Subject: Clamp for KF40 pump lines

Hello,

We make vacuum fittings and need a high-tension quick clamp for KF40 joints on the forelines and exhausts of chip-making tools. The pumps shake these pipes, and ordinary clamps work loose. Fitters open each joint about once a week. We expect to sell 1,500 a year as a premium product.

The clamp must fit standard ISO 2861 flanges: 55 mm across, 3 mm thick at the rim, with backs tapered at 15 degrees, on tubes up to 45 mm. A centring ring holds the faces 3.9 mm apart, so the tight stack is 9.9 mm, give or take 0.1. The O-ring is 5 mm thick before it is squeezed. Lines run from vacuum up to 1.5 bar absolute, and at up to 150 °C.

Our fitters carry 13 mm torque spanners set to 3 N m, and the clamp must take that without yielding. It has to go on from the side of a piped-up joint, and come off without a lever when a hot joint has stuck. No piece may come away in the fitter's hand. Someone walking past should see whether a joint has been run down.

Pipes are packed closely. The closed clamp must stay within a 120 mm square across the pipe, at any setting of its tightener, and within 20 mm along the pipe. Please keep it under 500 g.

It works in clean-room air and is wiped with alcohol, so it may not rust or carry a finish that flakes.

We have lathes, machining centres, presses and a welding bay. Local firms cast, forge, mould, cut sheet, harden, coat, wind springs and supply standard hardware.

Regards,
Product manager, vacuum fittings

# The design

**What the joint asks for**

The clamp isn't the seal. It pulls two tapered flanges together until they stop on the centring ring, which squeezes the O-ring by (5 − 3.9)/5 = 22%. At 1.5 bar absolute the line pushes the flanges apart with only 0.05 MPa × 2,376 mm² = 120 N. Shaking pipes and the O-ring ask for far more, so the 3 N m spanner sets the load case.

The awkward state is a fresh joint. With the O-ring unsqueezed the stack is 11 mm, not 9.9. A 15° groove gives 2 × tan 15° = 0.54 mm of axial closing for each millimetre that both halves move in, so the clamp needs a long take-up.

**One bolt and two hinge pins**

Two half rings with a bolt on each side would work, but the fitter would have to balance two nuts, and the halves would come apart in his hand. I hinge one side and put one swinging bolt on the other.

A single hinge pin in the 2 mm split would have about 4.5 mm of rim outside its centre. Square corners there would meet after some 25° of opening, and even rounded ones would leave the halves no sideways play. A short link with a pin in each half cures both. Each half swings about 97° before the link meets its slot, and the halves can shift sideways to centre on the flanges.

The hinge pins lie at x = 35.5 and the bolt at x = −38, measured from the pipe's axis. The rim is 84 mm across, its centre 2 mm toward the bolt, which leaves more metal outside the bolt's pivot.

**Bolt force and sections**

With thread and shoulder friction of 0.13, 3 N m gives 3,000/(0.16 + 0.13 × 8.2) = 2.4 kN in an M6 bolt. The 8.2 mm is 3.1 for the thread and 5.1 for the shoulder. An M5 would carry about 187 MPa in tension alone and pass 205 MPa, the yield of annealed 304, once torsion is added. M6 has 2,400/20.1 = 119 MPa in tension, about 150 with torsion. Annealed 304 stands only about 155 at 150 °C, so the bolt is of cold-drawn bar, which yields at 450 MPa cold and keeps over 350 when hot. An M5 of that bar would hold too, but M6 leaves more in hand for slicker grease.

The link carries 2,400 × 38/35.5 = 2.6 kN. Across its hole it has (7.5 − 4.04) × 7.85 = 27 mm², or 95 MPa. The bolt's eye has 25 mm² and the same stress. The hinge pins bend over the 8 mm slot: 2,570 × 8/8 = 2,570 N mm on a 4 mm pin is 410 MPa. That is twice what 304 stands, so I buy hardened dowels, 4 m6 × 18. Their length matches the ring's thickness of 18 mm.

Each half is pressed on the flanges with 5 kN. With friction of 0.12 on the flanks this becomes 5,000/tan 21.8°, about 12 kN along the pipe.

The halves are of duplex 2205. I estimate up to 195 MPa at the root of the groove's lips, where 304 would stand 205 cold but only about 155 at 150 °C. Duplex keeps over 300 there, though it costs more and machines more slowly. Aluminium would be lighter, but it is nearly three times springier, and the 500 g limit doesn't ask for it.

**A groove that passes an unsqueezed O-ring**

The groove is 9.8 mm wide at diameter 55, just under the stack, so it still draws when the flanges touch the ring. On an 11 mm stack each flange back stands 5.5 mm from the middle, while the flank near the split is at 4.9. The corners would jam there. I turn the ends of each arc to a wider cone, about 0.7 mm deep a side at the split and fading out some 50° from it.

The stack's 1.2 mm over the groove lifts each half by 2.2 mm, which makes 4.5 mm at the pipe and 9.3 at the bolt. The halves also tilt, so I estimate 12 mm, still to be tested. Clearing the seat's rim as well makes it about 14 turns. The nut backs off 17.5 mm with its full 10 mm of thread engaged.

**A long nut in two pieces**

The nut should seat low in the upper half, close to the split. A short nut there would lie in a channel 13.4 mm wide, where no spanner fits. So a long sleeve carries the hexagon above the rim. A step in the rim lies 1.1 mm under the hexagon and reaches 28.5 mm from the bolt, which gives the spanner's handle a wider sweep.

Stainless thread on stainless thread galls, and this one is used weekly. Thread, thrust shoulder and foot therefore go on a nickel silver bush, pressed into a 304 nut. Splitting the nut also lets me flare the bolt's tip after it has passed the bush, before the nut's crown covers it. The flare, 6.6 mm across, keeps the nut on the bolt.

The shoulder drops into a seat 1 mm deep, whose rim keeps the loaded bolt from slipping out. Contact is about 36 mm², so 67 MPa. Below the fork the bush has a foot. When a joint sticks, the fitter holds the nut in the fork and keeps unscrewing. After 4.7 turns the foot meets the fork's underside and jacks the halves apart.

**Staying tight, and showing it**

A plastic locking insert would wear with weekly use and take an unknown share of the 3 N m. I cut twelve flutes in the sleeve and let a sprung pin drop into them, with 2 mm of spring travel × 3.5 N/mm = 7 N. A dog-point screw in the pin's waist keeps it when the bolt is swung away.

A line scribed on the bolt would be hidden inside the nut. Instead the bolt's tip lifts a red pin out of the hexagon over the last 3 mm of travel. Further out, a spring holds the pin flush.

**Making 1,500 a year**

Cast halves would still need the groove, seat, forks and pin holes machined, so I cut them from 20 mm plate. Laser-cut blanks are milled, drilled and reamed. Each pair is then clamped on spacers and turned in one chucking, so that both grooves share an axis. The cone at the ends is turned on thicker spacers. Channels get round ends for the end mill. The link is laser-cut, reamed and ground. Bolt, bush, nut, indicator and detent pin are turned. The machined stainless pieces are passivated. Dowels and set screw are bought, and the springs are wound outside.

**Assembly**

1. Put the link in the lower half and press in its pin.
2. Load the detent's spring and pin into the upper half. Fit the set screw with thread locker, then pin this half to the link.
3. Screw the bolt through the bush and flare its tip. Add the indicator and its spring, and press on the nut.
4. Slide this unit into the forks and pin the eye.

**Check against the brief**

- **Flanges and tubes:** met. The bore is 48 mm for 45 mm tubes. On the thinnest stack, with the groove 0.05 mm too wide, the nut runs 0.4 mm below its concentric place, perhaps 1 mm with the clamp's own give, and the recess under the foot allows 1.5.
- **1.5 bar:** met, 12 kN against 120 N.
- **3 N m without yielding, at 150 °C:** to be tested. The hexagon is 13 mm across its flats, to suit the spanner. By my sums, with friction of 0.13, these parts hold when hot: the groove's lips have up to 195 MPa against over 300, the bolt 150 against over 350, and the link 95 against about 155. The edges of the pin holes may bed in at the first tightening. Slicker grease raises the force, and nothing in the clamp limits the torque. With friction of 0.08 the bolt pulls 3,000/(0.16 + 0.08 × 8.2) = 3.7 kN, which puts about 290 MPa in the lips and 145 in the link, too near their limits to rest on an estimate. Before release the grease has to be named, and lips and link sized for its lowest friction.
- **Shaking:** to be tested. The detent adds only about 7 N × tan 31° × 8.5 mm = 36 N mm, so the thread's own friction does most of the holding.
- **Weekly opening:** wear to be tested. A fresh O-ring costs about 14 turns each time, which is slow for a quick clamp.
- **On from the side:** to be tested. The halves swing about 97° and the bolt 111°, which is enough, but closing over a fresh O-ring takes an estimated 14 of the nut's 17.5 mm.
- **Stuck joints:** to be tested.
- **No loose pieces:** met, by pressed pins and bush, flared tip and set screw.
- **Visible state:** missed over the last three turns, the rest to be tested. I expect the red pin to stand 1 to 4 mm proud over the tolerances of stack and groove, and 1 mm is little to see in passing. It shows position, not force: a joint that reads 4 mm when tight still reads 4 − 3 = 1 mm when three turns slack, as a tight one may. Question for the buyer: is a pin enough that shows a joint left open, but not one left up to three turns slack?
- **Size:** met. Closed it is 86 × 93 × 18 mm, and 108 mm high with the nut fully out.
- **Mass:** met, 440 g.
- **Clean room:** met for flaking, as there is no paint or plating; the red is anodised. Rust is to be tested. The hardened 420 pins resist it less well than 304, and alcohol for wiping often holds water. If they stain, they need a hardened steel that resists rust better.
- **Cost:** not costed.

The press fit between bush and nut also needs a trial. At its loosest I expect it to hold about 7 N m, and at its tightest the bush's thin wall and the nut's bore yield a little, so a closer tolerance or thicker walls have to be worked out first.

**A slack joint that can look tight**

No clamp is released until the buyer has answered about the red pin. If it isn't enough, an indicator that reads the bolt's force instead of the nut's place has to be worked out. The model that follows doesn't have one.

design.py (build123d, millimetres) builds the pieces and their assembly, and ends with product, the parts list, where each made piece names the folder of its shop programs. Its other words: bodies: what moves as one, the first standing still; joins: how the copies of a body hold; joints: a tree, each at 0 in the pose drawn; after: joints that move first; holds_by: the pair that keeps a setting, or hand, or load; stops: copies that meet at the end of a range; followers: pushed along until they touch; springs: their two ends; order: each copy with the way it comes from, and how far; show: about six seconds of the product at work; set: formed after fitting; pushed: stays until it is moved on; yearly: how many are made in a year; spec: the ratings, loads, sizes and flows of such a product; tolerances: datums, sizes and fits that matter, by piece.

FILE: design.py
"""KF40 high-tension quick clamp: two grooved halves on a link, a swing bolt, and a long nut with a detent and an indicator."""
from math import asin, atan2, degrees, hypot, radians, sqrt, tan

from build123d import *


# Ring. The origin is on the pipe's axis, midway between the faces.
OD = 84
RIM_X = -2  # the rim's centre lies toward the bolt
THICK = 18
BORE = 48  # for KF40 tubes up to 45
RIM_CHAMFER = 0.7
BORE_CHAMFER = 0.8
EDGE_CHAMFER = 0.4
HINGE_GAP = 2
BOLT_GAP = 3
HINGE_CORNER_R = 3.5
BOLT_CORNER_R = 4.5
BORE_CORNER_R = 1.2
STEP_X = -9.5  # step in the rim, which clears the spanner
STEP_Y = 37
STEP_CORNER_R = 1.2

# Groove for two KF40 flanges and their centring ring (ISO 2861)
FLANGE_D = 55
GROOVE_W = 9.8  # KF40 clamp, at the flanges' outside diameter with the halves concentric: it draws on the stack of 3 + 3.9 + 3
FLANK = 15
ROOT_D = 59
LIP_CHAMFER = 0.6  # leads the flanges in
RELIEF_GROW = 3  # the ends of each arc pass the unsqueezed stack: they are turned to a wider cone, which fades out 50 degrees from the split
RELIEF_SHIFT = 3.8  # of that cone's axis, toward the other half
RELIEF_D = 61

# Pins, link and forks
PIN_D = 4  # ISO 8734
PIN_CHAMFER = 0.3
PIN_SEAT = 3.98  # press fit in both cheeks
PIN_HOLE = 4.04  # running fit in link and eye
PIN_SINK = 5.6
HINGE_X = 35.5
HINGE_Y = 5
PIVOT_X = -38
PIVOT_Y = -6.5
LINK_W = 7.5
LINK_SLOT = 8
SIDE_PLAY = 0.15  # of link and eye
LINK_FLOOR = 9.2
EYE_FLOOR = 11.4
RECESS_Y = -2.8  # the nut's foot lands here on an empty clamp

# Eye bolt
THREAD = 6  # M6, ISO 261
PITCH = 1
THREAD_L = 31
EYE_D = 9
EYE_T = 6
CENTRE_D = 3.5  # centre hole in the tip, 60 degrees
FLARE_D = 6.6  # a punch spreads the tip after fitting, so the nut can't run off
FLARE_BORE = 4.5
FLARE_L = 0.8

# Nut and its threaded bush; heights from the underside of the foot
FOOT_Y = -1.3  # with the halves concentric
NUT_L = 49.4
FOOT_T = 1.6
NECK_D = 8
SHOULDER_Z = 10
SHOULDER_D = 12
SHOULDER_T = 2
TAPER_L = 4
SLEEVE_D = 13
COLLAR_D = 15.8
COLLAR_Z = 35.1
COLLAR_T = 3.6
WAIST_D = 12.4
WAIST_L = 0.7
HEX_AF = 13  # spanner size, ISO 272
HEX_D = 14.7  # over the turned corners
HEX_CHAMFER = 1.2
CROWN_D = 8.5  # flat top, from which a shallow cone falls to the flats
CROWN_H = 0.4
BREAK = 0.3
FLUTES = 12
FLUTE_R = 2
FLUTE_DEPTH = 0.6
FLUTE_Z = 26.5
FLUTE_RUN = 7.3  # between the centres of its round ends
NECK_BORE = 6.4
THREAD_FROM = 5
THREAD_TO = 15
TIP_BORE = 7  # room for the bolt's flared tip
BUSH_L = 30.3
BUSH_SEAT = 9
BUSH_GRIP = 0.05  # interference, which carries the spanner's torque
GRIP_L = 12  # the rest of the spigot is a pilot
CHAMBER_D = 8.8
GUIDE_D = 5
GUIDE_L = 3
FREE_TURNS = 3  # lift the shoulder out of its seat; a new joint takes 11 more, for the O-ring

# Seat and fork for the nut in the upper half
CHANNEL_W = 13.4
SEAT_SHIFT = 0.8  # toward the pipe: the nut leans there as the halves move, and its shoulder lies close behind the seat's outer rim
SEAT_DEPTH = 1
NECK_SLOT = 8.4
NECK_SHIFT = 0.4
FORK_Y = 5  # the fork's underside, where the foot jacks the clamp open

# Indicator: it shows how far the nut is run down, not its torque
FLAG_D = 4.9
FLAG_PROUD = 3
FLAG_FOOT_D = 8.5
FLAG_FOOT_T = 2
SPRING_D = 6.5
SPRING_WIRE = 0.5
SPRING_COILS = 6
SPRING_FREE = 18

# Set screw with a dog point (ISO 4028), which keeps the detent pin by its waist
SCREW_X = -25.7
SCREW_D = 4
SCREW_PITCH = 0.7
SCREW_L = 6
SCREW_SINK = 5.2
SCREW_CHAMFER = 0.45
SOCKET_AF = 2
SOCKET_DEPTH = 1.5
DOG_D = 2.5
DOG_L = 1.2

# Detent: a hollow, sprung pin whose nose drops into the flutes
DETENT_HOLE = 6
DETENT_FLOOR_X = -20.7
DETENT_D = 5.9
DETENT_L = 9.4
DETENT_WAIST = 4.7
DETENT_BORE = 3.2
DETENT_BORE_L = 7.1
NOSE_R = 2.5
NOSE_H = 1
NOSE_REACH = 6  # from the bolt's axis, in a flute
DETENT_OUT = 0.8  # stroke in reserve, to follow a slack nut
DETENT_IN = 1.4
DETENT_SPRING_D = 3
DETENT_COILS = 10
DETENT_FREE = 11

LINK_T = LINK_SLOT - SIDE_PLAY
EYE_SLOT = EYE_T + SIDE_PLAY
SEAT_X = PIVOT_X + SEAT_SHIFT
SEAT_Y = FOOT_Y + SHOULDER_Z
NECK_X = PIVOT_X + NECK_SHIFT
TAKE_UP = FOOT_Y - RECESS_Y
SLEEVE_Z = SHOULDER_Z + SHOULDER_T
HEX_Z = COLLAR_Z + COLLAR_T + WAIST_L
PILOT_D = BUSH_SEAT - BUSH_GRIP
FLAG_Z = BUSH_L + FLAG_PROUD
FLAG_L = NUT_L - BUSH_L
SPRING_Z = FLAG_Z + FLAG_FOOT_T
SPRING_L = NUT_L - GUIDE_L - SPRING_Z
BOLT_L = FOOT_Y + FLAG_Z - PIVOT_Y  # from the eye's centre to the tip
CENTRE_L = CENTRE_D / 2 / tan(radians(30))
DETENT_Y = FOOT_Y + FLUTE_Z
NOSE_X = PIVOT_X + NOSE_REACH
NOSE_D = 2 * sqrt(NOSE_H * (2 * NOSE_R - NOSE_H))
WAIST_FROM = SCREW_X - NOSE_X - DOG_D / 2 - DETENT_IN  # behind the nose
WAIST_TO = SCREW_X - NOSE_X + DOG_D / 2 + DETENT_OUT
DETENT_SPRING_X = NOSE_X + DETENT_L - DETENT_BORE_L
DETENT_SPRING_L = DETENT_FLOOR_X - DETENT_SPRING_X
SCREW_Z = (THICK + DETENT_WAIST) / 2 + 0.1 + SCREW_L  # backed off the waist and locked
LOWER_PINS = [(HINGE_X, -HINGE_Y), (PIVOT_X, PIVOT_Y)]
UPPER_PINS = [(HINGE_X, HINGE_Y)]
ON_BASE = (Align.CENTER, Align.CENTER, Align.MIN)


def flank_z(d):
    """Half the groove's width at diameter d."""
    return GROOVE_W / 2 + (FLANGE_D - d) / 2 * tan(radians(FLANK))


def rim_x(y, side):
    """Where the rim crosses the height y, on the hinge's side (1) or the bolt's (-1)."""
    return RIM_X + side * sqrt((OD / 2) ** 2 - y**2)


def corner(sketch, x, y):
    return sketch.vertices().sort_by_distance((x, y, 0))[0]


def outline(side):
    """The face of the upper (1) or lower (-1) half."""
    with BuildSketch() as face:
        with Locations((RIM_X, 0)):
            Circle(OD / 2)
        Circle(BORE / 2, mode=Mode.SUBTRACT)
        hinge_y, bolt_y = side * HINGE_GAP / 2, side * BOLT_GAP / 2
        Polygon((-OD, bolt_y), (0, bolt_y), (0, hinge_y), (OD, hinge_y), (OD, side * OD), (-OD, side * OD), align=None, mode=Mode.INTERSECT)
        fillet([corner(face, x, 0) for x in (-BORE / 2, BORE / 2)], BORE_CORNER_R)
        fillet(corner(face, rim_x(0, 1), 0), HINGE_CORNER_R)
        if side < 0:
            fillet(corner(face, rim_x(0, -1), 0), BOLT_CORNER_R)
        else:
            with Locations((STEP_X, STEP_Y)):
                Rectangle(OD, OD, align=(Align.MAX, Align.MIN), mode=Mode.SUBTRACT)
            fillet(corner(face, STEP_X, OD / 2), STEP_CORNER_R)
    return face.sketch


def ring():
    """The ring that both halves make together on the lathe."""
    lip = flank_z(BORE + 2 * LIP_CHAMFER)
    with BuildPart() as blank:
        with Locations((RIM_X, 0)):
            Cylinder(OD / 2, THICK)
        chamfer(blank.edges().filter_by(GeomType.CIRCLE), RIM_CHAMFER)
        with BuildSketch(Plane.XZ):
            Polygon((0, 0), (ROOT_D / 2, 0), (ROOT_D / 2, flank_z(ROOT_D)), (BORE / 2 + LIP_CHAMFER, lip), (BORE / 2, lip + LIP_CHAMFER),
                    (BORE / 2, THICK / 2 - BORE_CHAMFER), (BORE / 2 + BORE_CHAMFER, THICK / 2), (0, THICK / 2), align=None)
            mirror(about=Plane.XZ)
        revolve(axis=Axis.Z, mode=Mode.SUBTRACT)
    return blank.part


def relief():
    """The wider cone that eases the flanks toward the ends of a half."""
    with BuildPart() as room:
        with BuildSketch(Plane.XZ):
            Polygon((0, 0), (RELIEF_D / 2, 0), (RELIEF_D / 2, flank_z(RELIEF_D - 2 * RELIEF_GROW)), (0, flank_z(-2 * RELIEF_GROW)), align=None)
            mirror(about=Plane.XZ)
        revolve(axis=Axis.Z)
    return room.part


def half(side, pins, foot_floor):
    """What both halves share: outline, groove, relief, slots for the link and the nut's foot, and pin holes."""
    with BuildPart() as body:
        extrude(outline(side), THICK / 2, both=True)
        chamfer(body.edges().filter_by(Plane.XY).filter_by(lambda e: abs(e.center().Z) > 1), EDGE_CHAMFER)
        add(ring(), mode=Mode.INTERSECT)
        with Locations((0, -side * RELIEF_SHIFT)):
            add(relief(), mode=Mode.SUBTRACT)
        with Locations((HINGE_X, 0)):
            Box(OD / 2, 2 * LINK_FLOOR, LINK_SLOT, mode=Mode.SUBTRACT)
        with Locations((PIVOT_X, 0)):
            Box(OD / 2, 2 * abs(foot_floor), CHANNEL_W, mode=Mode.SUBTRACT)
        for face in (Plane.XY, Plane.XY.rotated((180, 0, 0))):
            with Locations(*[Pos(x, y) * face.offset(THICK / 2).location for x, y in pins]):
                CounterSinkHole(PIN_SEAT / 2, PIN_SINK / 2, THICK / 2, 90)
    return body.part


def channel(x, width, floor):
    """Room for the nut above y = floor: round about x, and open to the outside."""
    with BuildPart() as room:
        with BuildSketch(Plane.XZ.offset(-floor)):
            SlotCenterPoint((x - CHANNEL_W, 0), (x, 0), width)
        extrude(amount=floor - OD / 2)
    return room.part


def make_lower_half():
    with BuildPart() as lower:
        add(half(-1, LOWER_PINS, RECESS_Y))
        with Locations((PIVOT_X, 0)):
            Box(OD / 2, 2 * EYE_FLOOR, EYE_SLOT, mode=Mode.SUBTRACT)
    return lower.part


def make_upper_half():
    with BuildPart() as upper:
        add(half(1, UPPER_PINS, FORK_Y))
        add(channel(NECK_X, NECK_SLOT, 0), mode=Mode.SUBTRACT)  # for the neck
        add(channel(SEAT_X, CHANNEL_W, SEAT_Y + SEAT_DEPTH), mode=Mode.SUBTRACT)  # for the sleeve
        with Locations(Location((SEAT_X, SEAT_Y + SEAT_DEPTH, 0), (-90, 0, 0))):
            Hole(CHANNEL_W / 2, SEAT_DEPTH)  # its rim keeps the loaded nut in the fork
        with Locations(Location((SEAT_X, DETENT_Y, 0), (0, -90, 0))):
            Hole(DETENT_HOLE / 2, DETENT_FLOOR_X - SEAT_X)
        with Locations((SCREW_X, DETENT_Y, THICK / 2)):
            CounterSinkHole(SCREW_D / 2, SCREW_SINK / 2, THICK / 2, 90)
    return upper.part


def make_link():
    with BuildPart() as link:
        with BuildSketch():
            SlotCenterToCenter(2 * HINGE_Y, LINK_W, rotation=90)
            with Locations((0, -HINGE_Y), (0, HINGE_Y)):
                Circle(PIN_HOLE / 2, mode=Mode.SUBTRACT)
        extrude(amount=LINK_T / 2, both=True)
    return link.part


def make_pin():
    with BuildPart() as pin:
        Cylinder(PIN_D / 2, THICK)
        chamfer(pin.edges().filter_by(GeomType.CIRCLE), PIN_CHAMFER)
    return pin.part


def make_eye_bolt(flared=True):
    """With its tip flared, or the blank."""
    with BuildPart() as bolt:
        Cylinder(THREAD / 2, BOLT_L, align=ON_BASE)
        with BuildPart():
            Sphere(EYE_D / 2)
            Box(EYE_D + 1, EYE_T, EYE_D + 1, mode=Mode.INTERSECT)
        with Locations(Plane.XZ):
            Hole(PIN_HOLE / 2)
        if flared:
            with Locations((0, 0, BOLT_L - FLARE_L)):
                Cone(THREAD / 2, FLARE_D / 2, FLARE_L, align=ON_BASE)
            with Locations((0, 0, BOLT_L - FLARE_BORE / 2)):
                Cone(0, FLARE_BORE / 2, FLARE_BORE / 2, align=ON_BASE, mode=Mode.SUBTRACT)
        else:
            chamfer(bolt.edges().sort_by(Axis.Z)[-1], PITCH / 2)
        with Locations((0, 0, BOLT_L - CENTRE_L)):
            Cone(0, CENTRE_D / 2, CENTRE_L, align=ON_BASE, mode=Mode.SUBTRACT)
    return bolt.part


def make_threaded_bush():
    """Foot, neck, thrust shoulder and thread: all that slides under load."""
    foot, grip, pilot = SLEEVE_D / 2, (BUSH_SEAT + BUSH_GRIP) / 2, PILOT_D / 2
    with BuildPart() as bush:
        with BuildSketch(Plane.XZ) as profile:
            Polygon((0, 0), (foot, 0), (foot, FOOT_T), (NECK_D / 2, FOOT_T), (NECK_D / 2, SHOULDER_Z), (SHOULDER_D / 2, SHOULDER_Z),
                    (SHOULDER_D / 2, SLEEVE_Z), (grip, SLEEVE_Z), (grip, SLEEVE_Z + GRIP_L), (pilot, SLEEVE_Z + GRIP_L + BREAK),
                    (pilot, BUSH_L), (0, BUSH_L), align=None)
            chamfer([corner(profile, *p) for p in ((foot, 0), (pilot, BUSH_L))], BREAK)
        revolve(axis=Axis.Z)
        Hole(NECK_BORE / 2, THREAD_FROM)
        with Locations((0, 0, BUSH_L)):
            CounterBoreHole(THREAD / 2, TIP_BORE / 2, BUSH_L - THREAD_TO)
    return bush.part


def make_nut():
    sleeve, collar, top = SLEEVE_D / 2, COLLAR_D / 2, COLLAR_Z + COLLAR_T
    with BuildPart() as nut:
        with BuildSketch(Plane.XZ) as profile:
            Polygon((0, SLEEVE_Z), (SHOULDER_D / 2, SLEEVE_Z), (sleeve, SLEEVE_Z + TAPER_L), (sleeve, COLLAR_Z), (collar, COLLAR_Z),
                    (collar, top), (WAIST_D / 2, top), (WAIST_D / 2, HEX_Z), (HEX_D / 2, HEX_Z + HEX_CHAMFER),
                    (HEX_D / 2, NUT_L - HEX_CHAMFER), (HEX_AF / 2 - BREAK, NUT_L - CROWN_H), (CROWN_D / 2, NUT_L), (0, NUT_L), align=None)
            chamfer([corner(profile, collar, z) for z in (COLLAR_Z, top)], BREAK)
        revolve(axis=Axis.Z)
        with BuildSketch(Plane.XY.offset(HEX_Z)):
            Circle(collar)
            RegularPolygon(HEX_AF / 2, 6, major_radius=False, mode=Mode.SUBTRACT)
        extrude(amount=NUT_L - HEX_Z, mode=Mode.SUBTRACT)
        with Locations((0, 0, FLUTE_Z)), PolarLocations(sleeve - FLUTE_DEPTH + FLUTE_R, FLUTES):
            add(flute(), mode=Mode.SUBTRACT)
        with Locations(Location((0, 0, SLEEVE_Z), (180, 0, 0))):
            CounterBoreHole(GUIDE_D / 2, CHAMBER_D / 2, NUT_L - GUIDE_L - SLEEVE_Z)
            CounterSinkHole(BUSH_SEAT / 2, BUSH_SEAT / 2 + BREAK, BUSH_L + 1 - SLEEVE_Z, 90)
    return nut.part


def flute():
    with BuildPart() as cutter:
        with BuildSketch(Plane.XZ):
            SlotCenterToCenter(FLUTE_RUN, 2 * FLUTE_R, rotation=90)
            split(bisect_by=Plane.YZ)
        revolve(axis=Axis.Z)
    return cutter.part


def make_indicator():
    with BuildPart() as flag:
        Cylinder(FLAG_FOOT_D / 2, FLAG_FOOT_T, align=ON_BASE)
        Cylinder(FLAG_D / 2, FLAG_L, align=ON_BASE)
        chamfer(flag.edges().sort_by(Axis.Z)[-1], BREAK)
    return flag.part


def spring(outer, length):
    with BuildPart() as coil:
        Cylinder(outer / 2, length, align=ON_BASE)
        Hole(outer / 2 - SPRING_WIRE)
    return coil.part


def make_indicator_spring():
    return spring(SPRING_D, SPRING_L)


def make_detent_spring():
    return spring(DETENT_SPRING_D, DETENT_SPRING_L)


def make_detent_pin():
    """The tip of its nose is on z = 0."""
    body, waist = DETENT_D / 2, DETENT_WAIST / 2
    with BuildPart() as pin:
        with BuildSketch(Plane.XZ) as profile:
            with BuildLine():
                RadiusArc((0, 0), (NOSE_D / 2, NOSE_H), -NOSE_R)
                Polyline((NOSE_D / 2, NOSE_H), (body, NOSE_H), (body, WAIST_FROM), (waist, WAIST_FROM), (waist, WAIST_TO),
                         (body, WAIST_TO), (body, DETENT_L), (0, DETENT_L), (0, 0))
            make_face()
            chamfer([corner(profile, body, z) for z in (NOSE_H, DETENT_L)], BREAK)
        revolve(axis=Axis.Z)
        with Locations((0, 0, DETENT_L)):
            Hole(DETENT_BORE / 2, DETENT_BORE_L)
    return pin.part


def make_set_screw():
    with BuildPart() as screw:
        with Locations((0, 0, DOG_L - SCREW_L)):
            Cylinder(SCREW_D / 2, SCREW_L - DOG_L, align=ON_BASE)
        chamfer(screw.edges().filter_by(GeomType.CIRCLE), SCREW_CHAMFER)
        with Locations((0, 0, -SCREW_L)):
            Cylinder(DOG_D / 2, DOG_L, align=ON_BASE)
        with BuildSketch():
            RegularPolygon(SOCKET_AF / 2, 6, major_radius=False, rotation=30)
        extrude(amount=-SOCKET_DEPTH, mode=Mode.SUBTRACT)
    return screw.part


def swing(at, floor, width, side):
    """The angle at which a bar of that width, pinned at 'at', meets the outer edge of its slot's floor."""
    out, down = abs(rim_x(floor, side) - at[0]), floor - abs(at[1])
    return round(degrees(atan2(out, -down) - asin(width / 2 / hypot(out, down))), 1)


def at(x, y):
    return [x, y, THICK / 2]


def on_bolt(height):
    """A place on the bolt's axis, that far above the nut's foot."""
    return Location(at(PIVOT_X, FOOT_Y + height), (-90, 0, 0))


if __name__ == "__main__":
    pin = make_pin()
    assembly = Compound(children=[
        Location(at(0, 0)) * make_lower_half(),  # Lower half-1
        Location(at(0, 0)) * make_upper_half(),  # Upper half-1
        Location(at(HINGE_X, 0)) * make_link(),  # Link-1
        *[Location(at(x, y)) * pin for x, y in LOWER_PINS + UPPER_PINS],  # Pin
        on_bolt(PIVOT_Y - FOOT_Y) * make_eye_bolt(),  # Eye bolt-1
        on_bolt(0) * make_threaded_bush(),  # Threaded bush-1
        on_bolt(0) * make_nut(),  # Nut-1
        on_bolt(FLAG_Z) * make_indicator(),  # Indicator-1
        on_bolt(SPRING_Z) * make_indicator_spring(),  # Indicator spring-1
        Location(at(NOSE_X, DETENT_Y), (0, 90, 0)) * make_detent_pin(),  # Detent pin-1
        Location(at(DETENT_SPRING_X, DETENT_Y), (0, 90, 0)) * make_detent_spring(),  # Detent spring-1
        Location((SCREW_X, DETENT_Y, SCREW_Z)) * make_set_screw(),  # Set screw-1
    ])

STAINLESS = "stainless steel 304"
DUPLEX = "duplex stainless steel 2205"  # for the halves: on a hot line 304 would yield at the groove's lips
HARDENABLE = "stainless steel 420"
BUSH_METAL = "nickel silver"  # a copper alloy, which doesn't gall on the bolt or on the seat
LINK_SWING = swing(LOWER_PINS[0], LINK_FLOOR, LINK_W, 1)
BOLT_SWING = swing(LOWER_PINS[1], EYE_FLOOR, THREAD, -1)
SHUT = -round(degrees(BOLT_GAP / (HINGE_X - rim_x(0, -1) - BOLT_CORNER_R)), 1)  # the free ends meet
LOOSE = 360 * FREE_TURNS
NUT_IN = round(-360 * TAKE_UP / PITCH)
NUT_OUT = round(360 * (FLAG_Z - FLARE_L - THREAD_TO) / PITCH)

product = {
    "name": "KF40 high-tension quick clamp",
    "yearly": 1500,
    "pieces": {
        "Lower half": {"folder": "lower_half", "material": DUPLEX, "finish": "stainless"},
        "Upper half": {"folder": "upper_half", "material": DUPLEX, "finish": "stainless"},
        "Link": {"folder": "link", "material": STAINLESS, "finish": "stainless"},
        "Pin": {"bought": f"hardened dowel pin {PIN_D} m6 x {THICK}, stainless C1, ISO 8734", "material": "hardened stainless steel 420, 50 HRC",
                "finish": "stainless", "grams": 1.7},
        "Eye bolt": {"folder": "eye_bolt", "material": f"cold-drawn {STAINLESS}, 450 MPa yield", "finish": "stainless", "set": True,  # as for A2-70
                     "threads": [{"male": True, "d": THREAD, "pitch": PITCH, "from": [0, 0, BOLT_L - THREAD_L], "to": [0, 0, BOLT_L - FLARE_L]}]},
        "Threaded bush": {"folder": "bush", "material": BUSH_METAL, "finish": "nickel",
                          "threads": [{"male": False, "d": THREAD, "pitch": PITCH, "from": [0, 0, THREAD_FROM], "to": [0, 0, THREAD_TO]}]},
        "Nut": {"folder": "nut", "material": STAINLESS, "finish": "stainless"},
        "Indicator": {"folder": "indicator", "material": "aluminium 6061-T6", "finish": "#c8141e anodised aluminium"},
        "Indicator spring": {"folder": "spring", "material": STAINLESS, "finish": "stainless"},
        "Detent pin": {"folder": "detent_pin", "material": HARDENABLE, "finish": "stainless"},
        "Detent spring": {"folder": "detent_spring", "material": STAINLESS, "finish": "stainless"},
        "Set screw": {"bought": f"set screw with dog point M{SCREW_D} x {SCREW_L}, A2, ISO 4028", "material": STAINLESS, "finish": "stainless", "grams": 0.45,
                      "threads": [{"male": True, "d": SCREW_D, "pitch": SCREW_PITCH, "from": [0, 0, 0], "to": [0, 0, DOG_L - SCREW_L]}]},
    },
    "bodies": {
        "lower": ["Lower half-1", "Pin-1", "Pin-2"],
        "link": ["Link-1"],
        "upper": ["Upper half-1", "Pin-3", "Set screw-1", "Detent spring-1"],
        "bolt": ["Eye bolt-1"],
        "nut": ["Nut-1", "Threaded bush-1", "Indicator spring-1"],
        "indicator": ["Indicator-1"],
        "detent": ["Detent pin-1"],
    },
    "joins": [["Pin-1", "Lower half-1", "press"], ["Pin-2", "Lower half-1", "press"], ["Pin-3", "Upper half-1", "press"],
              ["Threaded bush-1", "Nut-1", "press"],
              ["Set screw-1", "Upper half-1", "glue"]],  # thread locker
    "joints": [
        {"name": "link", "type": "hinge", "on": "lower", "moves": "link", "at": at(HINGE_X, -HINGE_Y), "axis": [0, 0, -1],
         "range": [SHUT, LINK_SWING], "after": {"nut": LOOSE, "swing": 90}, "holds_by": "hand"},
        {"name": "open", "type": "hinge", "on": "link", "moves": "upper", "at": at(HINGE_X, HINGE_Y), "axis": [0, 0, -1],
         "range": [SHUT, LINK_SWING], "after": {"nut": LOOSE, "swing": 90}, "holds_by": "hand"},
        {"name": "swing", "type": "hinge", "on": "lower", "moves": "bolt", "at": at(PIVOT_X, PIVOT_Y), "axis": [0, 0, 1],
         "range": [0, BOLT_SWING], "after": {"nut": LOOSE}, "holds_by": "hand"},
        {"name": "nut", "type": "screw", "on": "bolt", "moves": "nut", "at": at(PIVOT_X, FOOT_Y), "axis": [0, 1, 0], "pitch": PITCH,
         "range": [NUT_IN, NUT_OUT], "holds_by": ["Detent pin-1", "Nut-1"]},
        {"name": "indicator", "type": "slide", "on": "nut", "moves": "indicator", "at": at(PIVOT_X, FOOT_Y + FLAG_Z), "axis": [0, 1, 0],
         "range": [-FLAG_PROUD, TAKE_UP]},
        {"name": "detent", "type": "slide", "on": "upper", "moves": "detent", "at": at(NOSE_X, DETENT_Y), "axis": [1, 0, 0],
         "range": [-DETENT_OUT, DETENT_IN]},
    ],
    "stops": [
        {"joint": "nut", "at": NUT_IN, "between": ["Threaded bush-1", "Lower half-1"]},
        {"joint": "nut", "at": NUT_OUT, "between": ["Threaded bush-1", "Eye bolt-1"]},
        {"joint": "swing", "at": BOLT_SWING, "between": ["Eye bolt-1", "Lower half-1"]},
        {"joint": "link", "at": LINK_SWING, "between": ["Link-1", "Lower half-1"]},
        {"joint": "open", "at": LINK_SWING, "between": ["Link-1", "Upper half-1"]},
        {"joint": "link", "at": SHUT, "between": ["Upper half-1", "Lower half-1"]},
        {"joint": "indicator", "at": -FLAG_PROUD, "between": ["Indicator-1", "Threaded bush-1"]},
        {"joint": "detent", "at": -DETENT_OUT, "between": ["Detent pin-1", "Set screw-1"]},
        {"joint": "detent", "at": DETENT_IN, "between": ["Detent pin-1", "Set screw-1"]},
    ],
    "followers": [
        {"joint": "indicator", "between": ["Indicator-1", "Eye bolt-1"], "toward": -1},
        {"joint": "detent", "between": ["Detent pin-1", "Nut-1"], "toward": -1},
        {"joint": "open", "between": ["Upper half-1", "Threaded bush-1"], "pushed": True},
    ],
    "springs": [{"copy": "Indicator spring-1", "from": ["indicator", at(PIVOT_X, FOOT_Y + SPRING_Z)],
                 "to": ["nut", at(PIVOT_X, FOOT_Y + SPRING_Z + SPRING_L)]},
                {"copy": "Detent spring-1", "from": ["detent", at(DETENT_SPRING_X, DETENT_Y)], "to": ["upper", at(DETENT_FLOOR_X, DETENT_Y)]}],
    "order": [
        {"put": ["Lower half-1"]},
        {"put": ["Link-1"], "from": [0, 1, 0], "travel": 15},
        {"put": ["Pin-1"], "from": [0, 0, 1], "travel": 20},
        {"group": "upper half", "steps": [
            {"put": ["Upper half-1"]},
            {"put": ["Detent spring-1"], "from": [-1, 0, 0], "travel": 25},
            {"put": ["Detent pin-1"], "from": [-1, 0, 0], "travel": 25},
            {"put": ["Set screw-1"], "from": [0, 0, 1], "travel": 10}]},
        {"put": ["@upper half"], "from": [0, 1, 0], "travel": 15},
        {"put": ["Pin-3"], "from": [0, 0, 1], "travel": 20},
        {"group": "swing bolt", "steps": [
            {"put": ["Threaded bush-1"]},
            {"put": ["Eye bolt-1"], "from": [0, -1, 0], "travel": 38},
            {"put": ["Indicator-1"], "from": [0, 1, 0], "travel": 10},
            {"put": ["Indicator spring-1"], "from": [0, 1, 0], "travel": 20},
            {"put": ["Nut-1"], "from": [0, 1, 0], "travel": 45}]},
        {"put": ["@swing bolt"], "path": [[0, SEAT_DEPTH + 0.2, 0], [-25, 0, 0]]},
        {"put": ["Pin-2"], "from": [0, 0, 1], "travel": 20},
    ],
    "show": [
        {"move": {"nut": LOOSE}, "seconds": 1.3},
        {"move": {"swing": 75}, "seconds": 0.7},
        {"move": {"link": 75}, "seconds": 1},
        {"move": {"link": 0}, "seconds": 1},
        {"move": {"swing": 0}, "seconds": 0.7},
        {"move": {"nut": 0}, "seconds": 1.3},
    ],
    "tolerances": {"Threaded bush": {"features": [  # the press fit that carries the spanner's torque
        {"at": [(BUSH_SEAT + BUSH_GRIP) / 2, 0, SLEEVE_Z + GRIP_L / 2], "size": "h7", "ra": 0.8}]}},
    "spec": {
        "mates": [[copy, "KF40 clamp", at(0, 0), [0, 0, 1]] for copy in ("Lower half-1", "Upper half-1")],
        "mbar": 1e-8, "bar": 1.5, "bake_c": 150, "vacuum": [], "wetted": [],  # of the joint; the clamp stands outside the seal
        "size": [86, 93, THICK], "grams": 440,
        "loads": [{"joint": "nut", "newton_metres": 3},
                  {"on": "Upper half-1", "newtons": 5000, "way": [0, 1, 0], "at": at(0, ROOT_D / 2)}],  # the most that the flanges push back at that torque
    },
}
